We build mobile robot cells for plants that assemble rail cars and aircraft sections. Their workpieces are too big to bring to a robot, so we want the robot to go to them: a six-axis industrial arm on a self-driving vehicle, 12 a year. The arm handles 60 kg, with the load's centre of gravity up to 250 mm ahead of the mounting face and 200 mm off its axis. The wrist centre has to reach 1.8 m out from the arm's turning axis and 3.5 m above the floor. Our grippers fit ISO 9409-1-100-6-M8 and need 24 V and a fieldbus, no air.

The vehicle has to turn on the spot and slide sideways into a station, at up to 0.8 m/s. Nothing may be bolted to the floor: it stops, stands firm while the loaded arm works at full speed, and drives on. The concrete is smooth, but a corner can find a dip of 20 mm. With the arm folded in, stay within 4.9 x 2.6 m and 4.5 t. Plants will lift it by crane, arm and all, and people will stand on the deck (1.5 kN each). Our chargers are 48 V. Size the electrics for 12 kW, and give us 4 hours between charges.

People walk past on all sides, so it has to notice them, stop at a touch, and stop to IEC 60204-1. There is grinding dust in the air, so keep the electrics shut in, but let a fitter reach them from the sides or from above. We have the usual machine builder's works for sheet metal, machining, printing, welding and paint, and suppliers nearby who mould, forge, extrude, cast, stamp, cut gears and heat-treat.

# The design

## What the arm asks of its joints

I put the shoulder 350 mm out from the turning axis, the elbow 850 mm further, and the wrist 820 mm along and 145 mm above the elbow. That gives 350 + 850 + √(820² + 145²) = 2,033 mm of reach.

The tool face lies 213 mm ahead of the wrist centre, so the load's centre is 463 mm ahead of it and, with the 200 mm offset, √(463² + 200²) = 504 mm away. A4 and A5 hold 60 × 9.81 × 0.504 = 297 N m, and about 20 more for the head. With estimated masses (link 85 kg, forearm with covers 130, wrist 55), A2 holds (85 × 0.43 + 130 × 0.9 + 55 × 1.68 + 60 × 2.19) × 9.81 = 3.7 kN m. A3 holds the same less the link, on levers 0.85 m shorter.

| Axis | Static need, N m | Rated / peak, N m | Motor × ratio, before losses |
|---|---|---|---|
| A1 | none | 3,136 / 7,800 | 26 × 157 = 4,080 |
| A2 | 3,700 | 4,000 / 9,500 | 26 × 192 = 4,990 |
| A3 | 1,300 | 1,500 / 3,900 | 11 × 171 = 1,880 |
| A4, A5 | 317 | 345 / 738 | 4.5 × 100 = 450 |
| A6 | 118 | 153 / 395 | 4.5 × 80 = 360 |
| Wheel | 157 | 460 / 800 | 6.4 × 80 = 512 |

A1 only accelerates. About 870 kg m² at full stretch reaches 128°/s in 0.25 s at peak torque. The wheels' figure allows 5 % rolling drag on 4.0 t. The reducers' own output bearings carry the arm's links; at A5 a ball bearing in the other cheek helps.

## Sliding sideways, standing still, reaching high

| Question | Taken | Rejected |
|---|---|---|
| Moving sideways | Four driven Mecanum wheels | Steered drive wheels need a second motor each and must swivel before each sideways move. A differential drive can't slide at all |
| Standing firm | Four electric jacks in the corners | On sprung wheels alone, A2's 9.5 kN m over a 1.744 m track shifts 5.4 kN from side to side, and the body rocks |
| Height | Fixed riser, 665 mm | On the bare deck the wrist stops at 0.85 + 0.815 + 1.683 = 3.35 m |
| Wrist motors | Behind the elbow | In the wrist, 18 kg moves 1.05 m forward and adds 0.19 kN m at A2, over half of its margin |

The arm stands near the front, so that it reaches past the bumper. The 260 kg battery lies in the rear half as a counterweight.

## Wheels that hang out to one side

The average wheel load is 39.2 / 4 = 9.8 kN. The arm and riser stand over the front, so I size for 12.5 kN there. Front wheels are 640 mm with ten rollers, and rear ones 480 mm with eight.

Each wheel hangs on a sprung swing arm, 390 mm from its pivot. The wheel's middle lies 210 mm outboard of the middle of the arm's plate, which makes a twist of 12.5 × 0.21 = 2.6 kN m. A bare 19 mm plate would twist by about 1.2° between gearbox and pivot. Two ribs and a cheek therefore close it into a box. The gearbox seat is milled after welding, which takes out the distortion.

Each jack stops at 4 kN by its load cell, so all four bear on an uneven floor and the wheels keep 39.2 − 16 = 23.2 kN.

## Three shafts through one forearm

The A4, A5 and A6 drives run as nested shafts of 34.9, 22.2 and 12.7 mm. Mitre gears and belts in the fork's cheeks take A5 and A6 onward. Turning A4 also turns the other two inputs, and the controller makes up for it. The elbow motor lies beside its axis and drives through a quill and a belt.

A1 turns through 370°, which a fixed peg can't allow. A post under the column therefore drags a ring's tongue between two pegs. A2, A3 and A5 meet fixed buffers.

## What twelve a year pays for

At this volume no piece earns an injection mould or a press tool.

| Pieces | Material | Process and what it asks |
|---|---|---|
| Bulkheads, webs, decks, hangers | Structural steel S355 | Laser- or plasma-cut flat plate, welded |
| Skins, covers, doors, front tray | Mild steel S235 | Laser, some bent; clinch nuts where sheet is too thin to tap |
| Tray and lid rails, sills, joists | S355 | Sawn bar and tube |
| Riser | S235 | Two rolled half shells; the arm's pads milled after welding |
| Wheel plates | S355, 19 mm | Plasma, tabs bent 45°, then faced and reamed from the bore |
| Roller cores, hubs | Aluminium 6061-T6 | Turned |
| Roller treads | Rubber | Cured on the primed core |
| Arm base, column | Ductile iron | Sand-cast; 3 mm of stock on milled faces |
| Link, forearm, fork, wrist head | Aluminium A356 | Sand-cast; light, because A2 lifts them |
| Quill, cross shafts, cartridges | Steel C45 | Turned, bearing seats ground; quill and shafts keyed |
| Wrist covers, hose fittings | PA12 | Sintered, no tool |

Motors, reducers, bearings, belts, jacks, battery, controllers and safety devices are bought.

## Power, dust and leads

The battery holds 48 V × 460 Ah = 22 kWh. A 12 kVA inverter feeds the arm's 400 V controller. At 12 kW the battery gives 250 A, under its 300 A fuse.

Trays and lids lie in soft sealant and the doors shut on foam. Two fans blow in through filters and keep the bays above the hall's pressure.

The arm's harness rises through the riser and the hollow A1 reducer. Hoses carry it round the shoulder and the elbow. A third hose runs round a sprung saddle in a box on the forearm. The saddle's 230 mm stroke pays out 460 mm, and the hose ends in two M12 sockets at the tool.

## Noticing people

Two laser scanners on opposite corners cover all four sides, and bumpers run all round. Scanner and bracket stay 33 mm behind the bumper's face. Stop buttons sit in both ends. The drives brake under power first; the torque goes off at standstill, or after 0.8 s at most.

## Building and servicing

1. Weld and paint the frame, riser and mast.
2. Fit the stop buttons, scanners and bumpers, then the wheel modules, jacks and end covers.
3. Put switchgear in through the doorways, and hang the doors.
4. Lift the loaded trays in from below, and fit lids, mast and riser.
5. Build the arm from base to wrist, tension the belts, fill the oil, and master the axes with a pin gauge.

Later, drivers and switchgear are reached through three side doors, and battery, inverter and arm controller under two lids. Wheel motors and jacks are reached behind screwed covers in the end skins.

## Verdicts

- **60 kg at the given offsets:** to be tested. On static torque A2, A4 and A5 have only about 8 % in hand, on estimated masses, so weigh the links. Lifting at A2's full 102°/s takes 3.7 × 1.78 = 6.6 kW. With an estimated 15 % lost in the reducer that is 6.6 / 0.85 = 7.8 at the motor, and with 10 % lost there 7.8 / 0.9 = 8.7 from the controller. A1's 6 kW motor would fall short here, so A2 has a longer one of 9 kW, and the controller gives 11 kVA.
- **Reach 1.8 m, height 3.5 m:** met, 2.03 m and 2.33 + 1.68 = 4.01 m.
- **Tool face, 24 V, fieldbus:** met, with six M8 on a 100 mm circle, a 63 mm pilot and an 8 mm pin hole, and 24 V at 4 A beside the fieldbus.
- **Sideways travel, turning on the spot:** met. The top rollers' axes point to the vehicle's middle, and each driven wheel needs 157 of its 460 N m.
- **0.8 m/s:** met. The smaller rear wheels set the limit at 0.94 m/s.
- **Standing firm:** missed in a hard stop, otherwise to be tested. With the loaded arm across, the righting moment is about 33 kN m (39.8 kN × 0.94 m to the jacks, less 4.8 for the arm). A2's peak is 9.5, but at full speed the stretched arm, about 560 kg m², brings 560 × 1.78² / 2 = 890 J into A2's stops. Their buffer sleeves are 6.7 mm thick, and squeezed flat would pass on some 2 × 890 / 0.0067 = 266 kN, at 0.25 m 66 kN m. Against tipping, thicker, softer A2 buffers must hold a hard stop under 33 / 1.5 = 22. That is 88 kN at 0.25 m, and takes 2 × 890 / 88 = 20 mm of stroke. The present sleeves almost touch and each post hangs on one M20 screw, so the posts must be set further apart and made stronger. A1 brings 870 × 2.23² / 2 = 2,160 J into one such sleeve and post, or some 645 kN, so its stop must be redrawn too, and the vehicle's grip on the floor worked out for it. The smaller stops of A3 and A5 have to be worked out in the same way.
- **20 mm dip:** met when parked, as the jacks have 30 mm beyond the floor. Missed when driving over one, since a lightly loaded wheel already rests on its lower stop and can't follow the floor down. The springs and their travel must be worked out anew, so that all four wheels stay loaded over it. Softer springs let the jacks lift the body, so the jacks' stroke must grow by as much.
- **4.9 x 2.6 m:** met, 4.37 m over the bumpers, 4.71 m from the rear bumper to the tool face in the pose drawn, and 2.36 m over the hoist rings. With a gripper longer than 0.19 m, A2 must fold further back.
- **4.5 t:** to be tested; the estimate is 4.0 t.
- **Crane lift:** met on the rings' rating, as two of the four 4 t rings could carry it. Their welded anchors are to be proof-loaded.
- **People on deck:** missed at the open edges. Met for strength, about 105 MPa per person in the thin rear deck, which gives by some 8 mm; two close together make 210, under 355 / 1.5 = 237. The decks lie up to 0.85 m high, so they need plug-in guard rails that lock wheels and arm while fitted. The rails' sockets, above all in the thin rear deck, and their switches have to be worked out.
- **48 V, 12 kW:** met, as 12,000 / 48 = 250 A stays under the 300 A fuse.
- **4 hours:** missed until the buyer confirms a low enough average. New and drained flat, the battery allows 22 / 4 = 5.5 kW on average; with a fifth held back for ageing and reserve, 4.4. A steady 12 would empty it in 22 / 12 = 1.8 hours. Question to the buyer: does the average stay below 4.4? If not, the battery must be larger.
- **Noticing people, IEC 60204-1:** to be tested on the finished circuit.
- **Stop at a touch:** to be tested up to 0.15 m/s, from which the vehicle stops in 22 of the bumpers' 33 mm. Missed above that, as it runs on past their stroke: they must be deepened to the stopping distance from 0.8 m/s, which has to be worked out. With a hoist ring left in it is missed, as the four rings stand 140 − 85 = 55 mm further out than the bumpers. They are therefore screwed in for lifts only, and the vehicle drives with plugs in their holes.
- **Dust:** to be tested.
- **Access from sides and top:** met for the enclosed electrics. Wheel motors and jacks could otherwise be reached only from below, so the end skins have screwed covers in front of them; hatches in the deck would run into the riser's foot, the mast's foot and the stop buttons. A jack itself still comes out downward, with the vehicle set on stands.

Trade-offs, and what they still ask:

- The tool hose lasts for an estimated 310° of A4 or A6 alone, so each job needs software limits on the wrist.
- With A6 at zero the hose clamp meets the fork near A5 = −94°. With the forearm square to the link the clamp's rod can reach the front deck from A2 = +25°. The controller keeps both poses out.
- At a peak torque of 1,200 N m the wheel plates' notches may see 300 MPa, against a yield of 345, and the short rear hangers' seams 185. The wheel drivers' peak is therefore set to 800 N m. That leaves 300 × 800 / 1,200 = 200 in the notches, under 345 / 1.5 = 230, and 123 in the seams. Both are estimates to be tested. They hold for single pulls only; each turn of the wheel loads every tab, and each start and stop the seams, so the fatigue of both has to be worked out before release.
- The tab-facing fixture needs a trial on the first wheel plate, and the first wrist head should be radiographed for a void.
- The bumpers' stroke covers a stop from 0.15 m/s only. Above that the scanners must see the person first, and the safety relay holds 0.15 m/s while a scanner's field is cut short.

Next, as the model that follows has none of these changes yet:

1. Cure the tipping, the arm's end stops, the bumpers' short stroke and the open deck edges, and work out the fatigue of wheel plates and hangers; these hold up the release.
2. Put the question to the buyer.
3. Redraw the wheel springs and the jacks' stroke.
4. Add four M24 plugs for the hoist rings' holes to the parts.

design.py (build123d, millimetres) builds the pieces and their assembly, and ends with product, the parts list, where each made piece names the folder of its shop programs. Its other words: bodies: what moves as one, the first standing still; joins: how the copies of a body hold; joints: a tree, each at 0 in the pose drawn; stops: copies that meet at the end of a range; couples: gears, screws, belts and cables; followers: pushed along until they touch; rolls: how it runs on the floor; springs: their two ends; cables: drawn only; order: each copy with the way it comes from, and how far; show: about six seconds of the product at work; along: threaded on before the wire is fixed; yearly: how many are made in a year; spec: the ratings, loads, sizes and flows of such a product; drives: what moves each axis; tools: tool points with their payload; tolerances: datums, sizes and fits that matter, by piece. Part 1 of 7:

FILE: design.py
"""A six-axis 60 kg arm on a Mecanum vehicle. The front is -x, the control panel faces -y."""

import math
from bisect import bisect
from contextlib import contextmanager
from functools import cache
from itertools import accumulate
from typing import NamedTuple

from build123d import *


# ---------------------------------------------------------------- stock thicknesses (gauges and inch plate)
GA16, GA14, GA11, TUBE_WALL = 1.52, 1.9, 3.04, 3.175
PL5, PL6, PL10, PL13, PL16, PL19, PL25 = 4.76, 6.35, 9.53, 12.7, 15.88, 19.05, 25.4
PITCH = {3: 0.5, 4: 0.7, 5: 0.8, 6: 1, 8: 1.25, 10: 1.5, 12: 1.75, 14: 2, 16: 2, 20: 2.5, 24: 3}
CLEAR = {3: 3.4, 4: 4.5, 5: 5.5, 6: 6.6, 8: 9, 10: 11, 12: 13.5, 16: 17.5, 20: 22}
CAP_HEAD = {3: 5.5, 4: 7, 5: 8.5, 6: 10, 8: 13, 10: 16, 12: 18, 16: 24, 20: 30}
LEAD = 0.5  # lead-in chamfer of bores, spigots and shaft ends
EDGE_BREAK = 0.3  # on the open cut edges of skins, covers, doors, trays, ramp and riser; they are drawn square
PILOT_PLAY = 0.04  # off the diameter of every spigot
PRESS = 0.03  # interference of a bush or a drawn cup
BALL_FIT = 0.012  # interference of a ball bearing's ring: k5 and N6
RUN_PLAY = 0.06  # off the diameter of what turns or slides in a bought unit
BIG_SEAT = 1.0003  # a seat over 100 is milled this much larger, for the mill's scatter
LOW_KEY = (5, 3, 16, 1.9)  # DIN 6885-3, on the wrist's shafts: width, height, length, depth of its seat
KEYS = {19: (6, 2.5), 22: (6, 2.5), 24: (8, 3)}  # DIN 6885, by shaft: the key's width, and how far it stands out
SPLINE, SPLINE_PLAY = (14, 27.6, 31.6), (0.2, 0.06)  # teeth, root and tip; the hub's room at root and tip (a tenth of the module), and on each flank
PIN_PLAY = 0.03  # off the head of a diamond pin that enters a reducer's H7 hole: f7
CORD, GROOVE_DEEP, GROOVE_W = 2, 1.6, 2.7  # O-rings are squeezed by a fifth
CLINCH = {4: (5.4, 7.9, 2), 5: (6.4, 8.7, 2), 6: (8.7, 11, 4)}  # clinch nuts in sheet, by thread: hole, body and height
MOTOR_PLUGS = {23: (1, 28, 22, 23), 40: (1.5, 46, 34, 60)}  # servo plugs by thread: pitch, body, gland, length

# ---------------------------------------------------------------- vehicle body
HALF_L, HALF_W, CORNER = 2100, 1040, 60
FRONT_DECK, REAR_DECK, SKIRT, APRON = 850, 730, 125, 92
FRONT_EDGE, REAR_EDGE = 12, 4  # the decks' rounded edges; the rear one's radius is what its thin plate allows
RAMP_X, RAMP_FOOT, RAMP_BEND = -425, 60, 6
NOSE_SEAM = -1675  # a welded seam, where the plate ends
RAMP_END = RAMP_X + FRONT_DECK - REAR_DECK
INNER_L, INNER_W = HALF_L - GA11, HALF_W - GA11
FRONT_UNDER, REAR_UNDER = FRONT_DECK - PL19, REAR_DECK - PL5
FRONT_WALL, STEP_WALL, REAR_WALL = -1130, RAMP_X - PL6, 1236  # front faces of the three bulkheads
WEB_Y = 605  # outer faces of the two long webs
JOIST, SILL = 50.8, 38.1
HATCH_X, LID_GAP, LID_JOIST, LID_SCREW, LID_RAIL_W = RAMP_END + RAMP_FOOT, 1, 270, 330, 38.1  # two flush lids over battery and controller, with hairline seams
LID_LENGTH = (REAR_WALL - HATCH_X - 3 * LID_GAP) / 2
LID_XS = (HATCH_X + LID_GAP + LID_LENGTH / 2, REAR_WALL - LID_GAP - LID_LENGTH / 2)
LID_RAIL_YS = (WEB_Y + LID_RAIL_W / 2, INNER_W - LID_RAIL_W / 2)
FANS, FAN_SIZE, FAN_HOLES, FAN_BORE, WEB_EARTH = [(-250, 600), (250, 600)], (120, 25), 105, 116, (-370, 190)
FILTERS, FILTER_T = [(-780, 690), (780, 690)], 12  # the air's outlets in the front bulkhead
LANE_Y, LANE_TOP, LANE_PITCH, LANES = WEB_Y - 45, 590, 22, (16, 8, 9, 6, 6, 5, 7, 5, 6)  # the leads to each corner run one under the other: their diameters
ENTRY_Z, ENTRY_SIZE = LANE_TOP - LANE_PITCH * (len(LANES) - 1) / 2, (36, 218)
FLOOR_Z, LID_EYES = SKIRT + SILL, [(0, -450), (0, 450)]  # the side bays' floors lie on the sills; a lid is lifted on two M12 eye bolts
SHORT_BAY, LONG_BAY = STEP_WALL - FRONT_WALL - PL6, REAR_WALL - RAMP_X
RAIL_W, TRAY_HALF = 63.5, WEB_Y - 22
TRAY_BAR_W, TRAY_BAR_SCREW, TRAY_BAR_YS = 25.4, 16, (-390, -130, 130, 390)  # a bar on each bulkhead seats the tray's end
DECK_HOLE = (-860, 0, 200)  # x, y and diameter of the way for the arm's cables
WEB_HOLE, WEB_HOLE_X, WEB_HOLE_DROP, BUMPER_LEAD, SCANNER_LEAD = 60, 2010, 130, (60, 176), (0, 300)  # ways for cables
HOIST_BLOCK, HOIST_DEEP = 76.2, 50.8
HOISTS = [(FRONT_WALL - HOIST_BLOCK / 2, 739), (REAR_WALL - HOIST_BLOCK / 2, 627)]
LINK_OUT, LINK_WIRE, LINK_WIDE, LINK_LONG = 108, 22, 116, 190  # the hoist ring's oval link
BUMPER_Z, BUMPER_H, BUMPER_DEEP = 150, 42, 85
END_BUMPER_YS, SIDE_BUMPER_XS = (-880, -300, 300, 880), (-1900, -1080, -350, 350, 1080, 1900)
TOE_RAIL = (50.8, 25.4, 2060)
STOP_Y, STOP_BELOW_DECK, STOP_CUP, STOP_DEEP = 885, 135, 118, 36
LAMP_Y, LAMP_SIZE, SONAR_Y, SONAR_Z, SONAR_D = 720, (130, 55), 506, 533, 105
SCANNER_Z, SCANNER_HOOD, SCANNER_W, SCANNER_OUT, SCANNER_R = 235, 400, 112, 48, 48
BUMPER_STROKE = 33  # scanner, shelf and hood stay so far behind the bumpers' faces
DOOR_GAP, HINGE_SIZE, HINGE_OUT, LATCH_IN = 2, 66, 8, 42
DOOR_RIM, DOOR_STOP, DOOR_LAP, DOOR_SEAL = 12, 3, 15, 10  # a rebate with foam tape behind each door, from the door's edge
SERVICE_DOOR, SERVICE_HINGES = (-1115, -462, 238, 592), (283, 545)
PANEL_DOOR, PANEL_HINGES = (-113, 638, 208, 628), (267, 414, 561)
LATCH_Z = 414
PANEL_AT, PANEL_DEEP, PANEL_TILT, PANEL_SIZE = (269, 411), 62, 7, (600, 330)
SCREEN_AT, SCREEN_SIZE = (-142, 40), (250, 180)
PANEL_COLUMNS, SELECTOR_V, BUTTON_V, LAMP_V, METER_V = (15, 91, 167, 243), 122, 45, -95, -72
PANEL_LAMPS, PANEL_METERS = (-220, -140, -60), (35, 135, 240)
BUTTON_HOLE = 22.3  # IEC 60947-5-1 panel hole
SOCKET_AT, SOCKET_SIZE = (-279, 415), (86, 196)
MAST_AT, MAST_TUBE, MAST_TOP = (1820, 830), 95.25, 2475
MAST_FOOT, MAST_CAP, MAST_BOLTS, MAST_GUSSET_Y = (265, 195), 180, (216, 150), 30
MAST_LENGTH = MAST_TOP - PL10 - REAR_DECK - PL16
MAST_HOLES = (7, 115, 245)  # in its near face: number, the lowest, pitch
MAST_LEAD = (MAST_AT[1], 640)  # its way through the rear bulkhead
RISER_X, RISER_TOP, RISER_TUBE, RISER_FOOT, RISER_CAP = -1105, 1515, 935, 1065, 1005
RISER_PCD, RISER_BOLTS, GUSSETS, GUSSET_FIRST = 1002, 16, 8, 37.5
PAD_SINK = 1.5  # the arm stands on eight pads, which are milled into the cap after welding
RISER_LENGTH = RISER_TOP + PAD_SINK - PL25 - FRONT_DECK - PL19


# ---------------------------------------------------------------- running gear
class Axle(NamedTuple):
    x: float
    radius: float
    rollers: int
    roller_r: float  # the tread's radius in its middle
    roller_end: float  # and at its ends
    tread: float  # its length: the next roller takes the load before the floor reaches the end
    core: tuple  # the core's diameter in its middle and at its ends
    tooth: float  # the length of a tooth's back, which slopes to clear the die under the next tab
    inward: int  # the way from the wheel to its pivot, along x
    deck: float
    cover: tuple  # half length, top, cut corner
    slots: tuple  # long slots' length, their number, height of the top one
    hanger: tuple  # its seam on the bulkhead reaches so far below and above the pivot
    tab_corner: tuple  # a tab's edge at the rim falls so far toward its tip, to clear the floor; the corner's radius

    @property
    def span(self):
        """A roller axle's length, from shim to shim."""
        return self.tread + 10


FRONT = Axle(-1610, 320, 10, 60, 44.2, 270, (82.55, 54), 95, 1, FRONT_UNDER, (405, 817, 165), (497, 6, 725), (185, 340), (0, 22))
REAR = Axle(1685, 240, 8, 54, 35.6, 250, (76.2, 44), 75, -1, REAR_UNDER, (320, 625, 172), (260, 4, 529), (70, 70), (11, 16))
COVER_BOTTOM, COVER_LAP, SLOT_W, SLOT_PITCH, SHORT_SLOT = 195, 26, 20, 97, 165
WHEEL_Y, HUB_LENGTH, HUB_D, HUB_BORE, HUB_SPIGOT, HUB_HOLE = 872, 262, 152.4, 63.5, 84, 14.5
AXLE_D, SHOULDER_D, SHOULDER_LENGTH = 25.4, 16, 30  # each end of a roller's axle sits on a fitted screw, ISO 7379
CORE_BORE, NEEDLE_D, NEEDLE_LENGTH, THRUST_D, THRUST_T = 28.575, 31.75, 25, 42, 4.8
WHEEL_PLATE, TAB_BEND, TAB_OUT, TAB_IN, TAB_RELIEF, TAB_LEAST = PL19, 57, 22, 62, 15, 48  # a tab reaches so far from its hole toward the rim, and toward the hub
AXLE_SHIM, TAB_FLAT = 1.5, 63  # each tab is faced after bending, as deep as its shim is thick, and so wide
SWING_Y, SWING_PIVOT, SWING_TAIL, SWING_TAIL_H, SWING_TRAVEL = WEB_Y + 47, 390, 230, 45, 4
SWING_T, SWING_SKIM, SWING_BOX, SWING_RIB, SWING_LEDGE = PL19, 1, 31.75, 470, 7  # plate, two ribs and a cheek make a box, which takes the overhung wheel's twist
HANGER_Y, PIVOT_D, PIVOT_TUBE, BUSH_D, BUSH_FLANGE, BUSH_LENGTH = 1000, 22.225, 69.85, 28, 3, 30
PIVOT_PLAY = 0.8  # along the pin, between welded cheeks
PIVOT_LENGTH = HANGER_Y - WEB_Y - 2 * BUSH_FLANGE - PIVOT_PLAY
SPRING_D, SPRING_WIRE, SPRING_LENGTH, SEAT_T, SPRING_BOX, PEG_D = 100, 18, 288, 10, 101.6, 30
SPRING_FREE, SPRING_COILS = 314, 9.25
SPRING_Y, GEAR_Y = SWING_Y + SWING_T / 2, SWING_Y + SWING_T - SWING_SKIM
JACK_X, JACK_Y, JACK_SHELF_Z, JACK_D, JACK_FLANGE, JACK_PCD = 2017, 940, 135, 100, 156, 132  # in the body's corners, outside the wheels
JACK_RAISED, JACK_STROKE = 100, 130  # the spare stroke is for dips in the floor

# ---------------------------------------------------------------- arm: each link has x forward, y to its left, z up
SHOULDER_X, SHOULDER_Z, LINK_LENGTH, FOREARM_Z, FOREARM_LENGTH, FLANGE_X = 350, 815, 850, 145, 820, 170
A2_POSE, A3_POSE = -88, 89.5  # -90 and 90 are an upright link and a level forearm
FOOT_D, FOOT_H, FOOT_PAD, FOOT_BOLT = 818, 88, 24, (372, 87)
DRUM_D, DRUM_TOP, BASE_WALL, BASE_TOP, TABLE_Z = 684, 414, 10, 315, 420
BARREL_R, BARREL_Y, BARREL_BORE, COLUMN_WALL, POST_BOSS = 200, -80, 270, 11, 46
A1_MOTOR_AT, A1_MOTOR_Z, TOWER_TOP = (-90, -80), 552, 748
B6010, PINION_SEAL = (50, 80, 16), (45, 62, 7)  # the A1 pinion runs in two such bearings, over a lip seal
PINION_BOSS, PINION_SEAT, PINION_MESH = 104, 66, 40  # their boss in the column, their seat's depth, the pinion's pocket in the reducer
PINION_BEARINGS = (TABLE_Z + 0.2, TABLE_Z + PINION_SEAT - B6010[2])
LINK_FAR, LINK_HUB_Y, LINK_HEAD_Y, LINK_WALL, SHOULDER_WEB, ELBOW_WEB = -420, -85, -241, 11, -245, -370
ELBOW_Y, ELBOW_MOTOR_AT, ELBOW_MOTOR_Y, ELBOW_BELT_Y, QUILL_BOSS_Y = -235, (56, 197), 100, -62, -150
FOREARM_REAR, FOREARM_FRONT, BULKHEAD_X, FOREARM_WALL = -235, 470, -178, 11
REAR_CASE, MOTOR_PITCH, SLIDE_TRAVEL = (170, 352), 117.5, 5  # the A4 and A5 motors slide so far to tension their belts
A5_PULLEY_X, A4_PULLEY_X = -234, -207
A4_TUBE, A5_TUBE, A6_SHAFT, SHAFT_WALL = 34.925, 22.225, 12.7, 3.4  # nested wrist shafts
A4_TUBE_BEARING, A5_TUBE_BUSH = 28.575, 15.875  # what is pressed into their ground ends
TUBE_PLAY, TUBE_LEAD = 0.05, (0.45, 2)  # all three are ground to slide through their bearings, with a taper at each end
RACE_D, NEEDLE_PLAY = A5_TUBE - 0.005, 0.02  # under the needle bearing the A5 tube keeps its hard skin and its size as sold, h5
R8, R14, R22 = (A6_SHAFT, 28.575, 6.35), (A5_TUBE, 47.625, 9.525), (A4_TUBE, 63.5, 14.29)  # inch ball bearings; the first two are open and run in oil
R14_SEAT, R22_SEAT = 9.6, 14.4
R22_RECESS, R22_SINK, R22_PCD = 98, 1.5, 76  # in a milled recess two screws with large washers keep the outer ring in its seat
CROSS_SEAL, A5_SEAL, A6_SEAL = (19.05, 28.575, 6.35), (A5_TUBE, 40, 6.35), (A6_SHAFT, 17.46, 3.2)  # lip seals: shaft, seat, width
KEYS.update({d: (LOW_KEY[0], LOW_KEY[1] - LOW_KEY[3]) for d in (A4_TUBE, A5_TUBE, A6_SHAFT)})
NECK_D, NECK_PCD, NECK_SPIGOT, NECK_X, NECK_T, A5_BUFFER = 148, 134, 120, -142, 9, (20, 11, 52)  # the buffers' diameter, height and place
FORK_R, FORK_GAP, FORK_SIDE, FORK_FRONT, FORK_BACK, FORK_ROOM = 104, 80, 128, -146, -312, 116
A5_APEX, A6_APEX = -250, -190  # where the cross shafts meet the wrist's axis
HEAD_R, HEAD_HALF, NOSE_D, NOSE_X, WRIST_HALF, A5_SEAT_Y = 92, 77, 152, 128, 166, -104
CARTRIDGE_D, CARTRIDGE_FLANGE, CARTRIDGE_START, CARTRIDGE_PCD = 50, 76, 40, 63
MITRE_MODULE, MITRE_TEETH, MITRE_FACE, MITRE_BACK, MITRE_HUB = 2, 22, 9, 38, 36
TOOL_D, TOOL_PCD, TOOL_PILOT, TOOL_PIN = 125, 100, 63, 8  # ISO 9409-1-100-6-M8
PILOT_ZONE, PIN_ZONE = 0.03, 0.02  # position tolerances of flange, adapter and ring
ADAPTER_D, RING_X, RING_D, RING_T, RING_BOSS = 150, 184, 200, 22, 7
ROD_D, ROD_TOP, ROD_THREAD, CLAMP_Z, HOSE_D = 19.05, 315, 14, 180, 48
BOX_AT, BOX_TILT, BOX_H = (135, 0, 314), 4.5, 105
BOX_PLAN = [(0, 215), (-430, 215), (-545, 135), (-545, -30), (-430, -150), (0, -150)]
BOX_HOSE_Y, BOX_SCREWS = -80, [(-45, 38), (-45, -38), (-290, 38), (-290, -38)]
LOOP_X, LOOP_R, LOOP_STROKE = -390, 120, 230  # in the box the hose runs round a sprung saddle, and pays out twice its stroke
HOSE_SPRING, HOSE_SPRING_FREE, HOSE_SPRING_COILS = (1.8, 19, 406), 520, 74  # wire, diameter and fitted length
ARM_HOSE_D, GLAND_HOLE = 56, 74
HOSE_BALL, HOSE_COLLAR = (130, 96), (84, 32)  # wear guards on the shoulder's and the elbow's hose: diameter, length
# End stops: each buffer is met about 2 degrees past the axis's range
POST_D, POST_LENGTH, POST_BUFFER, PEG_BUFFER = 44.45, 92, (58, 40), (42, 32)
A1_POST_R, A1_PEG_R, A1_PEG_ANGLE, STOP_RING = 269, 316, 26, (443, 476, 50)  # A1 turns more than once round, so its post drags a ring's tongue between two pegs
KEEPER_D, SLIDE_RING_T, KEEPER_PLAY = 464, 3.175, 0.8  # the plates over and under that ring, and their play round the reducer
A2_POST_R, A2_POST_ANGLES, EAR_R, EAR_ANGLES = 250, (177, 191), 244, (-24, 112)
A3_PEG_R, A3_LUG_R, A3_LUG_ANGLES = 182, 200, (167, 231)

# Sections of the cast links: place along the link, its two sides, bottom and top, fullness, widest line.
LINK_ROWS = [(-208, -208, 208, -345, -260, (6, 2.4), -278), (20, -208, 206, -400, -260, (6, 2.5), -278),
             (130, -196, 176, -420, -260, (7, 3.2), -278), (220, -168, 152, -422, -260, (8, 4), -278),
             (320, -138, 142, -422, -260, (8, 4.5), -278), (460, -120, 136, -420, -260, (8, 4.5), -278),
             (680, -118, 128, -414, -260, (8, 4.5), -278), (770, -140, 140, -404, -260, (7, 3.6), -278),
             (840, -160, 160, -396, -260, (7, 3.2), -278), (1010, -160, 160, -390, -260, (7, 3.2), -278)]
FOREARM_ROWS = [(-170, -82, 82, -28, 316, 7), (-110, -90, 87, -30, 310, 6), (0, -108, 92, -26, 296, 5), (130, -112, 98, -6, 284, 3.6),
                (250, -110, 106, 18, 266, 2.6), (370, -104, 104, 36, 251, 2.1), (473, -101, 101, 44, 246, 2)]
FORK_ROWS = [(-348, -104, 104, -104, 104, 2), (-305, -104, 104, -104, 104, 2), (-250, -116, 116, -98, 98, 2.5),
             (-195, -123, 123, -95, 95, 3), (-143, -124, 124, -95, 95, 3.3)]
COLUMN_FACE = [(560, 92), (200, 212), (-170, 246)]  # the column's curved near face, from above
COLUMN_HEEL, COLUMN_TOE, RECESS_R, RECESS_TAIL = -165, 140, 162, ((275, 768), 112)


# ---------------------------------------------------------------- bought drive parts, to catalogue sizes
class Servo(NamedTuple):
    side: float
    length: float
    pcd: float
    screw: int
    pilot: float
    shaft: float
    reach: float  # the shaft's length
    flange: float = 14


class Reducer(NamedTuple):
    flange: float
    thick: float
    body: float
    length: float
    pilot: float
    sunk: float  # how far the pilot goes into its seat
    screws: tuple  # number, pitch circle, thread
    carrier: float
    face: float  # the output face, from the mounting face
    output: tuple  # number, pitch circle, thread
    input: float


class Pulley(NamedTuple):
    pitch: float
    teeth: int
    hub: float
    width: float  # the belt's

    @property
    def length(self):
        return self.hub + self.width + PULLEY_FLANGE


class Idler(NamedTuple):
    """A roller on an eccentric hub, which is turned against the belt's back and then screwed tight."""
    d: float
    hub: float
    foot: float  # the height of its hexagon
    width: float
    screw: int
    grip: float  # the length under the screw's head


MAIN_SERVO = Servo(160, 262, 200, 12, 130, 32, 58, 16)
A2_SERVO = MAIN_SERVO._replace(length=302)  # longer at the rear; its sockets stay where the column lets the leads in
ELBOW_SERVO = Servo(138, 275, 165, 10, 110, 24, 50)
WRIST_SERVO = Servo(100, 198, 115, 6, 80, 19, 68, 10)
WHEEL_SERVO = Servo(110, 270, 130, 8, 95, 22, 50, 12)
A1_GEAR = Reducer(440, 30, 380, 95, 372, 15, (16, 412, 12), 340, TABLE_Z - BASE_TOP, (12, 300, 16), 42)
A2_GEAR = Reducer(370, 26, 328, 112, 328, 8, (12, 350, 12), 250, 132, (12, 200, 16), 48)
A3_GEAR = Reducer(280, 22, 236, 92, 210, 8, (12, 260, 10), 180, 110, (12, 130, 12), 24)
A4_GEAR = Reducer(190, 14, 150, 30, 150, 8, (8, 172, 8), 130, FOREARM_LENGTH + FORK_BACK - FOREARM_FRONT, (8, 90, 8), 56)
A5_GEAR = Reducer(178, 12, 178, 12, 150, 23, (8, 165, 6), 124, A5_SEAT_Y + HEAD_HALF, (8, 100, 8), A6_SHAFT)
A6_GEAR = Reducer(146, 10, 106, 15, 118, 46, (8, 133, 5), 96, 22, (6, 79, 6), A6_SHAFT)
WHEEL_GEAR = Reducer(210, 16, 160, 40, 150, 143, (8, 185, 10), 140, WHEEL_Y - HUB_LENGTH / 2 - WHEEL_PLATE - GEAR_Y, (8, 114, 12), 36)
ELBOW_PULLEY, MOTOR_PULLEY, WRIST_PULLEY = Pulley(8, 24, 12, 30), Pulley(5, 36, 9, 15), Pulley(5, 28, 9, 15)
BELT_T, PULLEY_FLANGE, SHAFT_BUSH, WASHER = 2.4, 1.5, 19, 1.6
WASHERS = {"M6": (6.4, 12, WASHER), "M8": (8.4, 16, WASHER), "M12": (13, 24, 2.5), "M16": (17, 30, 3)}  # ISO 7089, 300 HV
LARGE_WASHER = (6.4, 18, WASHER)  # ISO 7093, M6
ELBOW_IDLER, WRIST_IDLER, IDLER_THROW = Idler(50, 30, 7, 34, 10, 42), Idler(36, 20, 7, 19, 6, 19), 4
ELBOW_IDLER_AT, A5_IDLER_AT, A6_IDLER_AT = (70, 33.8), (136, 17.3), (76, 21)  # along and across each belt, from its first pulley
GEAR_DOWELS = {A1_GEAR: [(0, 150)], A2_GEAR: [(70, 0)], A3_GEAR: [(42, 0)]}  # diamond pins clock the castings to the reducers' outputs
GEAR_DOWEL, PIN_SHANK = (12, 30), (8, 15.3)  # diameter and length; the head's shoulder stops on the casting, and its end 0.3 off the floor of the reducer's hole
PIN_SEAT = (PIN_SHANK[0] - 0.02, 17)
RATIOS, WHEEL_RATIO = {"A1": 157, "A2": 192, "A3": 171, "A4": 100, "A5": 100, "A6": 80}, 80
# Rated and peak torque at each joint in N m, and its speed in degrees a second
RATINGS = {"A1": (3136, 7800, 128), "A2": (4000, 9500, 102), "A3": (1500, 3900, 128), "A4": (345, 738, 260), "A5": (345, 738, 245), "A6": (153, 395, 322)}

# The electrical units: middle, size, screw thread. The heavy ones stand on the trays, the others on the floors behind the doors
EQUIPMENT = {"Battery": ([(860, 0)], (640, 1040, 360), 12), "Main fuse": ([(700, -300)], (60, 140, 50), 5),
             "Arm controller": ([(130, -255)], (700, 540, 430), 12), "Inverter": ([(130, 300)], (660, 440, 260), 12),
             "Earth bar": ([(-340, 0)], (20, 140, 20), 5), "Brake resistor": ([(-790, 420)], (80, 200, 50), 5),
             "Arm socket": ([(-700, -440)], (60, 170, 60), 5),
             "Wheel driver": ([(x, y) for x in (-980, -795) for y in (-715, 715)], (110, 170, 200), 5),
             "Vehicle controller": ([(-590, -730)], (150, 220, 80), 5), "Safety relay": ([(-700, -920)], (70, 120, 110), 5),
             "Speed monitor": ([(-560, -920)], (70, 120, 110), 5),
             "Branch fuses": ([(-880, -915)], (60, 140, 50), 5), "Jack driver": ([(-590, 715)], (110, 170, 160), 5),
             "Isolator": ([(560, -715)], (100, 130, 110), 5), "Contactor": ([(x, -715) for x in (405, 260)], (80, 100, 90), 5),
             "Fuse box": ([(50, -725)], (120, 220, 80), 5), "Converter": ([(-140, -725)], (130, 220, 90), 5)}
UNIT_FOOT, TERMINAL_H, ARM_PLUG_H = 4, 16, 76
BOARD_AT, BOARD_SIZE, BOARD_HOLES, BOARD_T, STANDOFF = (-700, 920), (110, 50), (100, 40), 2, 16
PLUG_ROW, SUPPLY_PLUG, CONTROL_PLUG, LAMP_PLUGS = -14, -38, -18, (4, 16, 28, 40)  # on the interface board


# ================================================================ features
CENTRE = [(0, 0)]
ON_BASE = (Align.CENTER, Align.CENTER, Align.MIN)
CUT = Mode.SUBTRACT


def polar(radius, angle):
    return radius * math.cos(math.radians(angle)), radius * math.sin(math.radians(angle))


def circle(count, pcd, first=None, centre=(0, 0)):
    """Points on a pitch circle; without a first angle they straddle the axes."""
    first = 180 / count if first is None else first
    return [(centre[0] + u, centre[1] + v) for u, v in (polar(pcd / 2, first + 360 * k / count) for k in range(count))]


def corners(width, height, centre=(0, 0)):
    return [(centre[0] + a * width / 2, centre[1] + b * height / 2) for a, b in ((-1, -1), (1, -1), (1, 1), (-1, 1))]


def oblong(u0, u1, v0, v1, radius=0):
    return [(u0, v0, radius), (u1, v0, radius), (u1, v1, radius), (u0, v1, radius)]


def on(way, level, points=CENTRE, frame=Location()):
    """Places that look along way ("+X" to "-Z") at that level; a point gives the other two coordinates, in the order x, y, z."""
    k = "XYZ".index(way[1])
    out = [int(way[0] + "1") * (i == k) for i in range(3)]
    return [frame * Location(Plane((*p[:k], level, *p[k:]), (0, 1, 0) if k == 0 else (1, 0, 0), out)) for p in points]


def outline(points):
    """A face in the XY plane through corners (u, v), or (u, v, radius) where they are rounded."""
    edges, turns = [], []
    for before, (u, v, *radius), after in zip([points[-1], *points[:-1]], points, [*points[1:], points[0]]):
        here = Vector(u, v)
        a, b = (Vector(*before[:2]) - here).normalized(), (Vector(*after[:2]) - here).normalized()
        if radius and radius[0]:
            half = math.acos(a.dot(b)) / 2
            back = radius[0] / math.tan(half)
            turns.append((here + a * back, here + (a + b).normalized() * (radius[0] / math.sin(half) - radius[0]), here + b * back))
        else:
            turns.append((here,))
    for turn, following in zip(turns, [*turns[1:], turns[0]]):
        if len(turn) == 3:
            edges.append(Edge.make_three_point_arc(*turn))
        if (following[0] - turn[-1]).length > 1e-6:
            edges.append(Edge.make_line(turn[-1], following[0]))
    return Face(Wire(edges))


def teardrop(a, ra, b, rb):
    """The face that a band round two circles encloses."""
    a, b = Vector(*a), Vector(*b)
    way = (b - a).normalized()
    left, right = (way.rotate(Axis.Z, side * math.degrees(math.acos((ra - rb) / (b - a).length))) for side in (1, -1))
    return Face(Wire([Edge.make_three_point_arc(a + left * ra, a - way * ra, a + right * ra), Edge.make_line(a + right * ra, b + right * rb),
                      Edge.make_three_point_arc(b + right * rb, b + way * rb, b + left * rb), Edge.make_line(b + left * rb, a + left * ra)]))


def across(axis, level):
    """The sketch plane across an axis, with the other two coordinates as u and v."""
    return {"X": Plane.YZ.offset(level), "Y": Plane.XZ.offset(-level), "Z": Plane.XY.offset(level)}[axis]


def slab(axis, start, end, shape, mode=Mode.ADD):
    """Extrudes a face, or the outline through some corners, along an axis."""
    face = shape if isinstance(shape, Face) else outline(shape)
    extrude(across(axis, start) * face, end - start, dir=[float(axis == k) for k in "XYZ"], mode=mode)


def rod(axis, start, end, d, points=CENTRE, mode=Mode.ADD):
    with Locations(*on("+" + axis, min(start, end), points)):
        Cylinder(d / 2, abs(end - start), align=ON_BASE, mode=mode)


def turn(profile, mode=Mode.ADD):
    """Revolves corners (radius, z) about the z axis."""
    revolve(Plane.XZ * outline(profile), Axis.Z, mode=mode)


def stepped(start, outside, inside=(), lead=LEAD):
    """The profile of a turned piece from steps (diameter, z of the step's end), with a chamfer on every outer corner."""
    def flank(steps):
        ends = [start, *(z for _, z in steps)]
        return [(d / 2, z) for (d, _), z0, z1 in zip(steps, ends, ends[1:]) for z in (z0, z1)]
    points, out = flank(outside) + flank(inside or [(0, outside[-1][1])])[::-1], []
    for before, here, after in zip([points[-1], *points[:-1]], points, [*points[1:], points[0]]):
        a, b = Vector(*before) - Vector(*here), Vector(*after) - Vector(*here)
        if lead and here[0] and a.cross(b).Z < 0 and min(a.length, b.length) > 2 * lead:
            out += [(here[0] + w.normalized().X * lead, here[1] + w.normalized().Y * lead) for w in (a, b)]
        else:
            out.append(here)
    return out


def flange(a, b, angle, thick, radius, shape):
    """Bends a flange up from the edge a to b of a sheet (the sheet lies on its left). shape: the flat's length, or its corners (along the edge, away from the bend). Gives the plane of its underside."""
    a, b = Vector(a), Vector(b)
    along, width = (b - a).normalized(), (b - a).length
    hinge = Axis(a + Vector(0, 0, thick + radius), -along)
    revolve(Face(Wire.make_polygon([a, b, b + Vector(0, 0, thick), a + Vector(0, 0, thick)])), hinge, angle)
    plane = Plane(hinge.position + Vector(0, 0, -thick - radius).rotate(Axis((0, 0, 0), -along), angle) + along * width, -along,
                  Vector(0, 0, 1).rotate(Axis((0, 0, 0), -along), angle))
    extrude(plane * outline(shape if isinstance(shape, list) else oblong(0, width, 0, shape)), thick, dir=plane.z_dir)
    return plane


def relieved(a, b, gap=1):
    """The ends of a bend that stops short of two corners."""
    step = (Vector(*b) - Vector(*a)).normalized() * gap
    return Vector(*a) + step, Vector(*b) - step


class Cut(NamedTuple):
    """A machined feature at some places, whose z points out of the metal."""
    kind: str
    places: list
    d: float
    depth: float
    lead: float = 0
    fine: float = 0  # the pitch of a fine thread


def facing(way, level):
    """Takes off all that stands beyond a plane."""
    return Cut("face", on(way, level), 2400, 60)


def seat(places, d, height, lead=0):
    """A milled round pocket with its floor at the places; lead chamfers the mouth of one that takes a spigot."""
    return Cut("seat", places, round(BIG_SEAT * d, 2) if lead and d > 100 else d, height, lead)


def spot(places, d, height):
    """A spot face or counterbore with its floor at the places."""
    return Cut("spot", places, d, height)


def holes(places, d, depth, sunk=0):
    """Drilled holes; sunk is the diameter of a countersink."""
    return Cut("hole", places, d, depth, sunk)


def reamed(places, d, depth):
    return Cut("ream", places, d, depth)


def slots(places, d, depth, travel):
    """Slotted holes along the places' y."""
    return Cut("slot", places, d, depth, travel)


def gauge_hole(places):
    """Each axis has one on either side of its joint. A two-pin gauge enters them at the mastering angle, and the resolver gives the rest"""
    return reamed(places, 4, 4)


def oil_port(places, depth):
    """Turned up it fills the gear room, turned down it drains it"""
    return Cut("tap through", places, 10, depth, fine=1)


def ring_groove(d, z):
    """An O-ring's groove in a spigot of diameter d: root diameter, from, to."""
    return d - 2 * GROOVE_DEEP, z - GROOVE_W / 2, z + GROOVE_W / 2


def cut_grooves(grooves):
    for root, start, end in grooves:
        turn(oblong(root / 2, root / 2 + 5, start, end), CUT)


def taps(places, d, depth):
    """Blind threads; the core hole goes three pitches deeper."""
    return Cut("tap", places, d, depth)


def taps_through(places, d, depth):
    return Cut("tap through", places, d, depth)


def clinch_holes(places, d, thick):
    """For clinch nuts of that thread."""
    return holes(places, CLINCH[d][0], thick)


def cutter(cut):
    """What a cut takes away at one place."""
    r, depth = cut.d / 2, cut.depth
    if cut.kind == "slot":
        return Solid.extrude(teardrop((0, -cut.lead / 2), r, (0, cut.lead / 2), r), (0, 0, -depth))
    if cut.kind in ("face", "seat", "spot"):
        side = [(r, 0), (r, depth - cut.lead), (r + cut.lead, depth)] if cut.lead else [(r, 0), (r, depth)]
    elif cut.kind == "tap":
        core = r - PITCH[cut.d] / 2
        side = [(core, -depth - 3 * PITCH[cut.d]), (core, -depth), (r, -depth), (r, 0)]
    elif cut.kind == "ream":
        side = [(r - 0.04, -depth - 0.3 * cut.d - 2), (r - 0.04, -depth), (r, -depth), (r, 0)]
    elif cut.lead:
        side = [(r, -depth), (r, r - cut.lead / 2), (cut.lead / 2, 0)]
    else:
        side = [(r, -depth), (r, 0)]
    return Solid.revolve(Plane.XZ * outline([(0, side[0][1]), *side, (0, side[-1][1])]), 360, Axis.Z)


def machine(cuts):
    for cut in cuts:
        tool = cutter(cut)
        add([tool.moved(place) for place in cut.places], mode=CUT)


def threads(cuts):
    """The tapped holes of a bought unit, as the product lists them."""
    return [{"male": False, "d": c.d, "pitch": PITCH[c.d], "from": list(p.position), "to": list((p * Pos(0, 0, -c.depth)).position)}
            for c in cuts if c.kind.startswith("tap") for p in c.places]


def thread(male, d, pitch, z0, z1):
    return [{"male": male, "d": d, "pitch": pitch, "from": [0, 0, z0], "to": [0, 0, z1]}]


# ================================================================ lofted bodies
def section(x, y0, y1, z0, z1, n, mid):
    """The outline across X at x. n: 2 an ellipse, 3 full, 6 nearly square, above and below its widest line mid."""
    y, half, edges = (y0 + y1) / 2, (y1 - y0) / 2, []
    for high, power in zip((z1 - mid, z0 - mid), n):
        turns = [k * math.pi / 400 for k in range(401)]
        rise = [abs(math.sin(t)) ** (2 / power) if 0 < k < 400 else 0 for k, t in enumerate(turns)]
        fine = [Vector(x, y + half * math.copysign(abs(math.cos(t)) ** (2 / power), math.cos(t)), mid + high * r) for t, r in zip(turns, rise)]
        run = [0, *accumulate((b - a).length for a, b in zip(fine, fine[1:]))]
        spots = [(bisect(run, s := run[-1] * k / 12) - 1, s) for k in range(1, 12)]
        points = [fine[0], *(fine[i] + (fine[i + 1] - fine[i]) * ((s - run[i]) / (run[i + 1] - run[i])) for i, s in spots), fine[-1]]
        ways = [Vector(0, 0, way * high).normalized() * (run[-1] / 12) for way in (1, -1)]
        edges.append(Edge.make_spline(points, ways, parameters=list(range(13)), scale=False))
    return Wire(edges)


def barrel_end(row, depth):
    """Rows that close an end as a barrel about z."""
    x, y0, y1, z0, z1, n, mid = row
    y, out = (y0 + y1) / 2, []
    for f in (0.12, 0.2, 0.3, 0.4, 0.5, 0.6, 0.7, 0.8, 0.87, 0.93, 0.97, 0.99, 1):
        high = 1 - (1 - f) ** 4 * 1.3
        out.append((x + depth * (1 - math.sqrt(1 - f * f)), y + (y0 - y) * f, y + (y1 - y) * f, mid + (z0 - mid) * high, mid + (z1 - mid) * high, n, mid))
    return out


def even(rows):
    """Rows at even steps, on curves that pass through the given ones and never overshoot them."""
    flat = [(*r[:5], *r[5], r[6]) for r in rows]
    steps = [math.hypot(b[0] - a[0], max(abs(v - u) for u, v in zip(a[1:5], b[1:5]))) for a, b in zip(flat, flat[1:])]
    rates = [[(v - u) / h for u, v in zip(a, b)] for a, b, h in zip(flat, flat[1:], steps)]
    slopes = [rates[0], *([2 * p * q / (p + q) if p * q > 0 else 0 for p, q in zip(a, b)] for a, b in zip(rates, rates[1:])), rates[-1]]
    out, count = [], min(max(round(sum(steps) / 30), 10), 40)
    for i in range(count):
        s, k = i * sum(steps) / (count - 1), 0
        while k < len(steps) - 1 and s > steps[k]:
            s, k = s - steps[k], k + 1
        t, h = s / steps[k], steps[k]
        r = [(1 + 2 * t) * (1 - t) ** 2 * a + t * (1 - t) ** 2 * h * p + t * t * (3 - 2 * t) * b + t * t * (t - 1) * h * q
             for a, b, p, q in zip(flat[k], flat[k + 1], slopes[k], slopes[k + 1])]
        out.append((*r[:5], (r[5], r[6]), r[7]))
    return out


def flowing(rows, wall=0, start=0, end=0, at=Plane.XY):
    """A smooth solid along X through rows; with wall, the room inside it. start and end close it with barrels of those radii."""
    rows = [(r[0], r[1] + wall, r[2] - wall, r[3] + wall, r[4] - wall, r[5] if isinstance(r[5], tuple) else (r[5], r[5]),
             r[6] - wall / 2 if len(r) > 6 else (r[3] + r[4]) / 2) for r in rows]
    if start:
        rows = barrel_end((rows[0][0] + wall, *rows[0][1:]), start - wall) + rows[1:]
    if end:
        rows = rows[:-1] + barrel_end((rows[-1][0] - wall, *rows[-1][1:]), wall - end)[::-1]
    return Solid.make_loft([at * section(*row) for row in even(rows)])


def rounds(rows):
    """A loft through circles (y, x, z, radius) that lie across the y axis."""
    return Solid.make_loft([Wire.make_circle(r, Plane((x, y, z), (0, 0, 1), (0, 1, 0))) for y, x, z, r in rows], ruled=True)


BASE = Pos(RISER_X, 0, RISER_TOP) * Rot(0, 0, 180)
SHOULDER = BASE * Pos(SHOULDER_X, 0, SHOULDER_Z)
LINK = SHOULDER * Rot(0, 90 + A2_POSE, 0)
ELBOW = LINK * Pos(0, 0, LINK_LENGTH)
FOREARM = ELBOW * Rot(0, A3_POSE - 90, 0)
WRIST = FOREARM * Pos(FOREARM_LENGTH, 0, FOREARM_Z)
BOX_SEAT = Pos(*BOX_AT) * Rot(0, BOX_TILT, 0)
BOX = FOREARM * BOX_SEAT
A2_AT, A4_AT, A3_AT = (SHOULDER_X, SHOULDER_Z), (0, FOREARM_Z), (0, LINK_LENGTH)


# ================================================================ arm castings
# Each is an outer body less its cored room; the cuts are machined afterwards, out of 3 mm of stock.
STOCK = 3


def case_points(gear, centre=(0, 0)):
    return circle(*gear.screws[:2], centre=centre)


def output_points(gear, centre=(0, 0)):
    return circle(*gear.output[:2], centre=centre)


def motor_points(servo, centre=(0, 0)):
    return circle(4, servo.pcd, centre=centre)


FOOT_POINTS = [p for a in (1, -1) for b in (1, -1) for p in ((a * FOOT_BOLT[0], b * FOOT_BOLT[1]), (b * FOOT_BOLT[1], a * FOOT_BOLT[0]))]
FOOT_DOWELS = [(0, FOOT_BOLT[0] + 12), (0, -FOOT_BOLT[0] - 12)]
BASE_R = DRUM_D / 2 - GA16 - 1
CONNECTOR_POINTS, CONNECTOR_HOLE_Z, BASE_EARTH = corners(150, 130, (0, 205)), 205, (0, 140)
BASE_PAD_R = DRUM_D / 2 - GA16
BASE_CUTS = [facing("+Z", BASE_TOP), seat(on("+Z", BASE_TOP - 32), A1_GEAR.pilot, 32, LEAD),
             taps_through(on("+Z", BASE_TOP, case_points(A1_GEAR)), 12, 28),
             spot(on("+Z", FOOT_PAD, FOOT_POINTS), 44, 8),
             spot(on("-Z", 0, FOOT_POINTS), 50, STOCK), holes(on("-Z", 0, FOOT_POINTS), CLEAR[20], FOOT_PAD + 2)]
A1_PEGS, A1_GAUGE = [polar(A1_PEG_R, 180 + side * A1_PEG_ANGLE) for side in (-1, 1)], [(0, -285)]  # A1's gauge is one long pin
BASE_JIG = [taps(on("+Z", BASE_TOP, A1_PEGS), 16, 25), reamed(on("+Z", BASE_TOP, A1_GAUGE), 8, 12),
            taps_through(on("-X", -BASE_R, CONNECTOR_POINTS), 8, 34), taps_through(on("-X", -BASE_PAD_R, [BASE_EARTH]), 6, 14),
            reamed(on("+Z", FOOT_PAD + 2, FOOT_DOWELS), 16.03, FOOT_PAD + 2)]


def foot_pockets(wall=0):
    """A flat for each pair of bolts, and a fork pocket between the flats; with wall, the metal round them too."""
    flat = Solid.extrude(across("Z", FOOT_PAD + 2 - 3.4 * wall) * outline(oblong(DRUM_D / 2 + 6 - wall, FOOT_D, -116 - wall, 116 + wall, 14)), (0, 0, FOOT_H + 3.4 * wall))
    pocket = Solid.extrude(across("X", BASE_R - 20 - wall) * outline(oblong(-102 - wall, 102 + wall, 22 - wall, 72 + wall, 10)), (FOOT_H + 30, 0, 0))
    return [shape.rotate(Axis.Z, angle + phase) for angle in range(0, 360, 90) for shape, phase in ((flat, 0), (pocket, 45))]


@cache
def base_body():
    with BuildPart() as part:
        turn([(0, PAD_SINK + 2), (FOOT_D / 2, PAD_SINK + 2), (FOOT_D / 2, 16, 8), (DRUM_D / 2 + 10, FOOT_H, 10), (BASE_R, FOOT_H), (BASE_R, BASE_TOP + STOCK, 4), (0, BASE_TOP + STOCK)])
        with Locations(Rot(0, 0, 160)):  # the pad on which the drum cover is clamped
            add(Solid.revolve(Plane.XZ * outline(oblong(BASE_R - 2, BASE_PAD_R, 120, 290)), 40, Axis.Z))
        add(foot_pockets(), mode=CUT)
        rod("Z", -STOCK, 6, 45, FOOT_POINTS)
    return part.part


@cache
def base_room():
    inner = BASE_R - BASE_WALL
    with BuildPart() as part:
        turn([(0, -10), (FOOT_D / 2 - 16, -10), (FOOT_D / 2 - 16, 12, 10), (DRUM_D / 2 + 2, FOOT_H - 12, 10), (inner, FOOT_H - 8, 8), (inner, BASE_TOP - 11, 14),
              (238, BASE_TOP - 11, 10), (224, BASE_TOP - 28, 6), (A1_GEAR.pilot / 2 - STOCK, BASE_TOP - 28), (A1_GEAR.pilot / 2 - STOCK, BASE_TOP + 10), (0, BASE_TOP + 10)])
        add(foot_pockets(BASE_WALL), mode=CUT)
        rod("Z", BASE_TOP - 38, BASE_TOP, 44, A1_PEGS, CUT)
        rod("X", -BASE_R - 10, 0, 50, [(0, CONNECTOR_HOLE_Z)])
    return part.part


def make_base():
    with BuildPart() as part:
        add(base_body())
        add(base_room(), mode=CUT)
        machine(BASE_CUTS + BASE_JIG)
    return part.part


A1_BOLTS = [p for p in output_points(A1_GEAR) if math.dist(p, A1_MOTOR_AT) > 50]  # none beside the input gear
A2_POSTS = [(SHOULDER_X + u, SHOULDER_Z + v) for u, v in (polar(A2_POST_R, angle) for angle in A2_POST_ANGLES)]
COLUMN_CUTS = [facing("-Z", TABLE_Z - 4), seat(on("-Z", TABLE_Z), A1_GEAR.carrier, 4, LEAD), taps(on("-Z", TABLE_Z, A1_BOLTS), 16, 28),
               seat(on("-Z", TABLE_Z + PINION_SEAT, [A1_MOTOR_AT]), B6010[1] + 0.025, PINION_SEAT, LEAD),
               seat(on("+Z", A1_MOTOR_Z, [A1_MOTOR_AT]), 232, STOCK), seat(on("+Z", A1_MOTOR_Z - 6, [A1_MOTOR_AT]), MAIN_SERVO.pilot, 6, LEAD),
               taps(on("+Z", A1_MOTOR_Z, motor_points(MAIN_SERVO, A1_MOTOR_AT)), 12, 22),
               seat(on("-Y", BARREL_Y, [A2_AT]), 2 * BARREL_R + 4, STOCK), seat(on("-Y", BARREL_Y + A2_GEAR.sunk + 1, [A2_AT]), A2_GEAR.pilot, A2_GEAR.sunk + 1, LEAD),
               taps(on("-Y", BARREL_Y, case_points(A2_GEAR, A2_AT)), 12, 22), spot(on("-Y", BARREL_Y, A2_POSTS), 50, STOCK),
               reamed(on("-Z", TABLE_Z, GEAR_DOWELS[A1_GEAR]), *PIN_SEAT)]
UNDER_SHOULDER = Rot(0, 50, 0)
COLUMN_JIG = [taps(on("-Y", BARREL_Y, A2_POSTS), 20, 32), taps(on("-Z", TABLE_Z - 4, [(A1_POST_R, 0)]), 20, 32), reamed(on("+Z", TABLE_Z + 41, A1_GAUGE), 8, 14),
              gauge_hole(on("+X", BARREL_R, [(BARREL_Y + 18, 0)], Pos(SHOULDER_X, 0, SHOULDER_Z) * UNDER_SHOULDER))]
HARNESS_BORE, HARNESS_Z = 124, TABLE_Z + 30
TOWER_HOLE, COLUMN_OUTLET, RECESS_HOLE, MOTOR_WELL = (-185, 80), (110, 560), (135, 775), 268
WELL_FLOOR, WELL_BOSS = 16, (26, 30)  # the A1 motor's seat is cored out from below, but for a boss at each screw: diameter, depth


def near_face(inset=0):
    """The column from above: all that lies behind its curved near face."""
    a, b, c = (Vector(x, y - inset) for x, y in COLUMN_FACE)
    far = BARREL_Y + inset
    return Face(Wire([Edge.make_three_point_arc(a, b, c), *Wire.make_polygon([c, (c.X, far), (a.X, far), a], close=False).edges()]))

def column_side(grow=0):
    """The column from the side: the barrel, with a back that sweeps down to the table."""
    centre, r = Vector(*A2_AT), BARREL_R + grow
    under, nose, top = (centre + Vector(*polar(r, angle)) for angle in (-60, 30, 119))
    heel, toe = Vector(COLUMN_HEEL - 1.1 * grow, TABLE_Z + 22), Vector(COLUMN_TOE + 2 * grow, TABLE_Z + 22)
    return Face(Wire([Edge.make_line(heel, toe), Edge.make_line(toe, under), Edge.make_three_point_arc(under, nose, top),
                      Edge.make_tangent_arc(top, Vector(*polar(1, 209)), heel)]))


def tower(inset=0):
    """The boss at the column's back."""
    rows = ((TABLE_Z + 26, -230, 150), (610, -266, 158), (TOWER_TOP - inset, -280, 162))
    return Solid.make_loft([(across("Z", z) * outline(oblong(x0 + inset, -70 - inset, -70 + inset, y1 - inset, 36 - inset))).outer_wire() for z, x0, y1 in rows])


@cache
def column_body():
    with BuildPart() as neck:
        slab("Y", BARREL_Y, 300, column_side())
        slab("Z", 400, 1100, near_face(), Mode.INTERSECT)
        face = max(neck.faces(), key=lambda f: f.normal_at().Y)
        fillet([e for e in face.edges() if e.center().Z > 460], 14)
    with BuildPart() as part:
        turn([(0, TABLE_Z - 4 - STOCK), (184, TABLE_Z - 4 - STOCK), (190, TABLE_Z + 30, 6), (296, TABLE_Z + 28, 20), (340, TABLE_Z + 12, 4), (340, TABLE_Z), (350, TABLE_Z),
              (350, TABLE_Z + 22, 8), (300, TABLE_Z + 40, 60), (0, TABLE_Z + 46)])
        add(neck.part)
        rod("Y", BARREL_Y - STOCK, BARREL_Y + 10, 2 * BARREL_R - 6, [A2_AT])
        add(tower())
        slab("Z", 452, 470, oblong(-296, -180, 60, 238, 8))  # a pad for the user's fittings
        rod("Z", TABLE_Z - 4 - STOCK, TABLE_Z + 34, 60, [(A1_POST_R, 0)])
        rod("Y", BARREL_Y - STOCK, BARREL_Y + 5, 47, A2_POSTS)
        rod("Z", 450, A1_MOTOR_Z + STOCK, 228, [A1_MOTOR_AT])
        rod("Z", A1_MOTOR_Z + STOCK, 1000, MOTOR_WELL, [A1_MOTOR_AT], CUT)
        slab("Y", BARREL_Y + 32, 300, teardrop(A2_AT, RECESS_R, *RECESS_TAIL), CUT)  # the shoulder motor's recess
    return part.part


@cache
def column_room():
    with BuildPart() as part:
        slab("Y", BARREL_Y + COLUMN_WALL, 300, column_side(-COLUMN_WALL))
        slab("Z", 400, 1100, near_face(COLUMN_WALL), Mode.INTERSECT)
        add(tower(COLUMN_WALL))
        slab("Z", 400, TABLE_Z + 41, oblong(-400, 400, -400, 400), CUT)
        rod("Y", -100, BARREL_Y + 32, 2 * BARREL_R + 4, [A2_AT], CUT)
        slab("Y", -100, 300, teardrop(A2_AT, RECESS_R + 8, RECESS_TAIL[0], RECESS_TAIL[1] + 8), CUT)
        rod("Z", A1_MOTOR_Z - WELL_FLOOR, 1000, MOTOR_WELL + 2 * COLUMN_WALL, [A1_MOTOR_AT], CUT)
        rod("Z", TABLE_Z + 41, A1_MOTOR_Z - WELL_FLOOR, 228 - 2 * COLUMN_WALL, [A1_MOTOR_AT])
        rod("Z", A1_MOTOR_Z - WELL_BOSS[1], A1_MOTOR_Z, WELL_BOSS[0], motor_points(MAIN_SERVO, A1_MOTOR_AT), CUT)
        slab("Y", BARREL_Y, BARREL_Y + POST_BOSS, teardrop(A2_POSTS[0], 26, A2_POSTS[1], 26), CUT)
        rod("Z", 400, HARNESS_Z, 250)
        rod("Z", 400, TABLE_Z + 70, HARNESS_BORE)
        rod("Z", 400, A1_MOTOR_Z, PINION_BOSS, [A1_MOTOR_AT], CUT)
        rod("Z", 400, A1_MOTOR_Z + 10, B6010[1] - 2 * STOCK, [A1_MOTOR_AT])
        rod("Z", 700, TOWER_TOP + 10, 75, [TOWER_HOLE])
        rod("Y", BARREL_Y - 10, 0, GLAND_HOLE, [COLUMN_OUTLET])
        rod("X", 130, 200, 50, [RECESS_HOLE])
        rod("Y", BARREL_Y - 10, BARREL_Y + 40, BARREL_BORE, [A2_AT])
    return part.part


def make_column():
    with BuildPart() as part:
        add(column_body())
        add(column_room(), mode=CUT)
        machine(COLUMN_CUTS + COLUMN_JIG)
    return part.part


ALONG_LINK = Plane((0, 0, 0), (0, 0, 1), (0, 1, 0))
SHOULDER_FACE, ELBOW_FACE = BARREL_Y - A2_GEAR.face, ELBOW_Y - A3_GEAR.face
SHOULDER_CAP, ELBOW_CAP, ELBOW_CAP_Y = 280, 196, -398
LINK_INLET, LINK_INLET_X, LINK_OUTLET = (-328, 100), -204, (-20, 600)
LINK_NEAR, A3_PEG = LINK_ROWS[0][4], [(0, LINK_LENGTH + A3_PEG_R)]
LINK_CUTS = [facing("+Y", LINK_HUB_Y), seat(on("+Y", SHOULDER_FACE), A2_GEAR.carrier, 6, LEAD),
             holes(on("+Y", SHOULDER_FACE, output_points(A2_GEAR)), CLEAR[16], SHOULDER_FACE - SHOULDER_WEB + STOCK),
             seat(on("+Y", ELBOW_FACE, [A3_AT]), A3_GEAR.carrier, 6, LEAD),
             holes(on("+Y", ELBOW_FACE, output_points(A3_GEAR, A3_AT)), CLEAR[12], ELBOW_FACE - ELBOW_WEB + STOCK),
             seat(on("-Y", LINK_FAR), SHOULDER_CAP + 6, 8), taps(on("-Y", LINK_FAR, circle(4, SHOULDER_CAP - 18)), 6, 12),
             spot(on("-Y", SHOULDER_WEB, output_points(A2_GEAR)), 32, STOCK),
             seat(on("-Y", ELBOW_CAP_Y, [A3_AT]), ELBOW_CAP + 6, 12), taps(on("-Y", ELBOW_CAP_Y, circle(4, ELBOW_CAP - 18, centre=A3_AT)), 6, 12),
             spot(on("-Y", ELBOW_WEB, output_points(A3_GEAR, A3_AT)), 26, STOCK), spot(on("+Y", LINK_NEAR + 1, A3_PEG), 40, STOCK),
             reamed(on("+Y", SHOULDER_FACE, GEAR_DOWELS[A2_GEAR]), *PIN_SEAT),
             reamed(on("+Y", ELBOW_FACE, GEAR_DOWELS[A3_GEAR], Pos(0, 0, LINK_LENGTH)), *PIN_SEAT)]
EARS, EAR_Y = [polar(EAR_R, angle) for angle in EAR_ANGLES], (-152, -116)
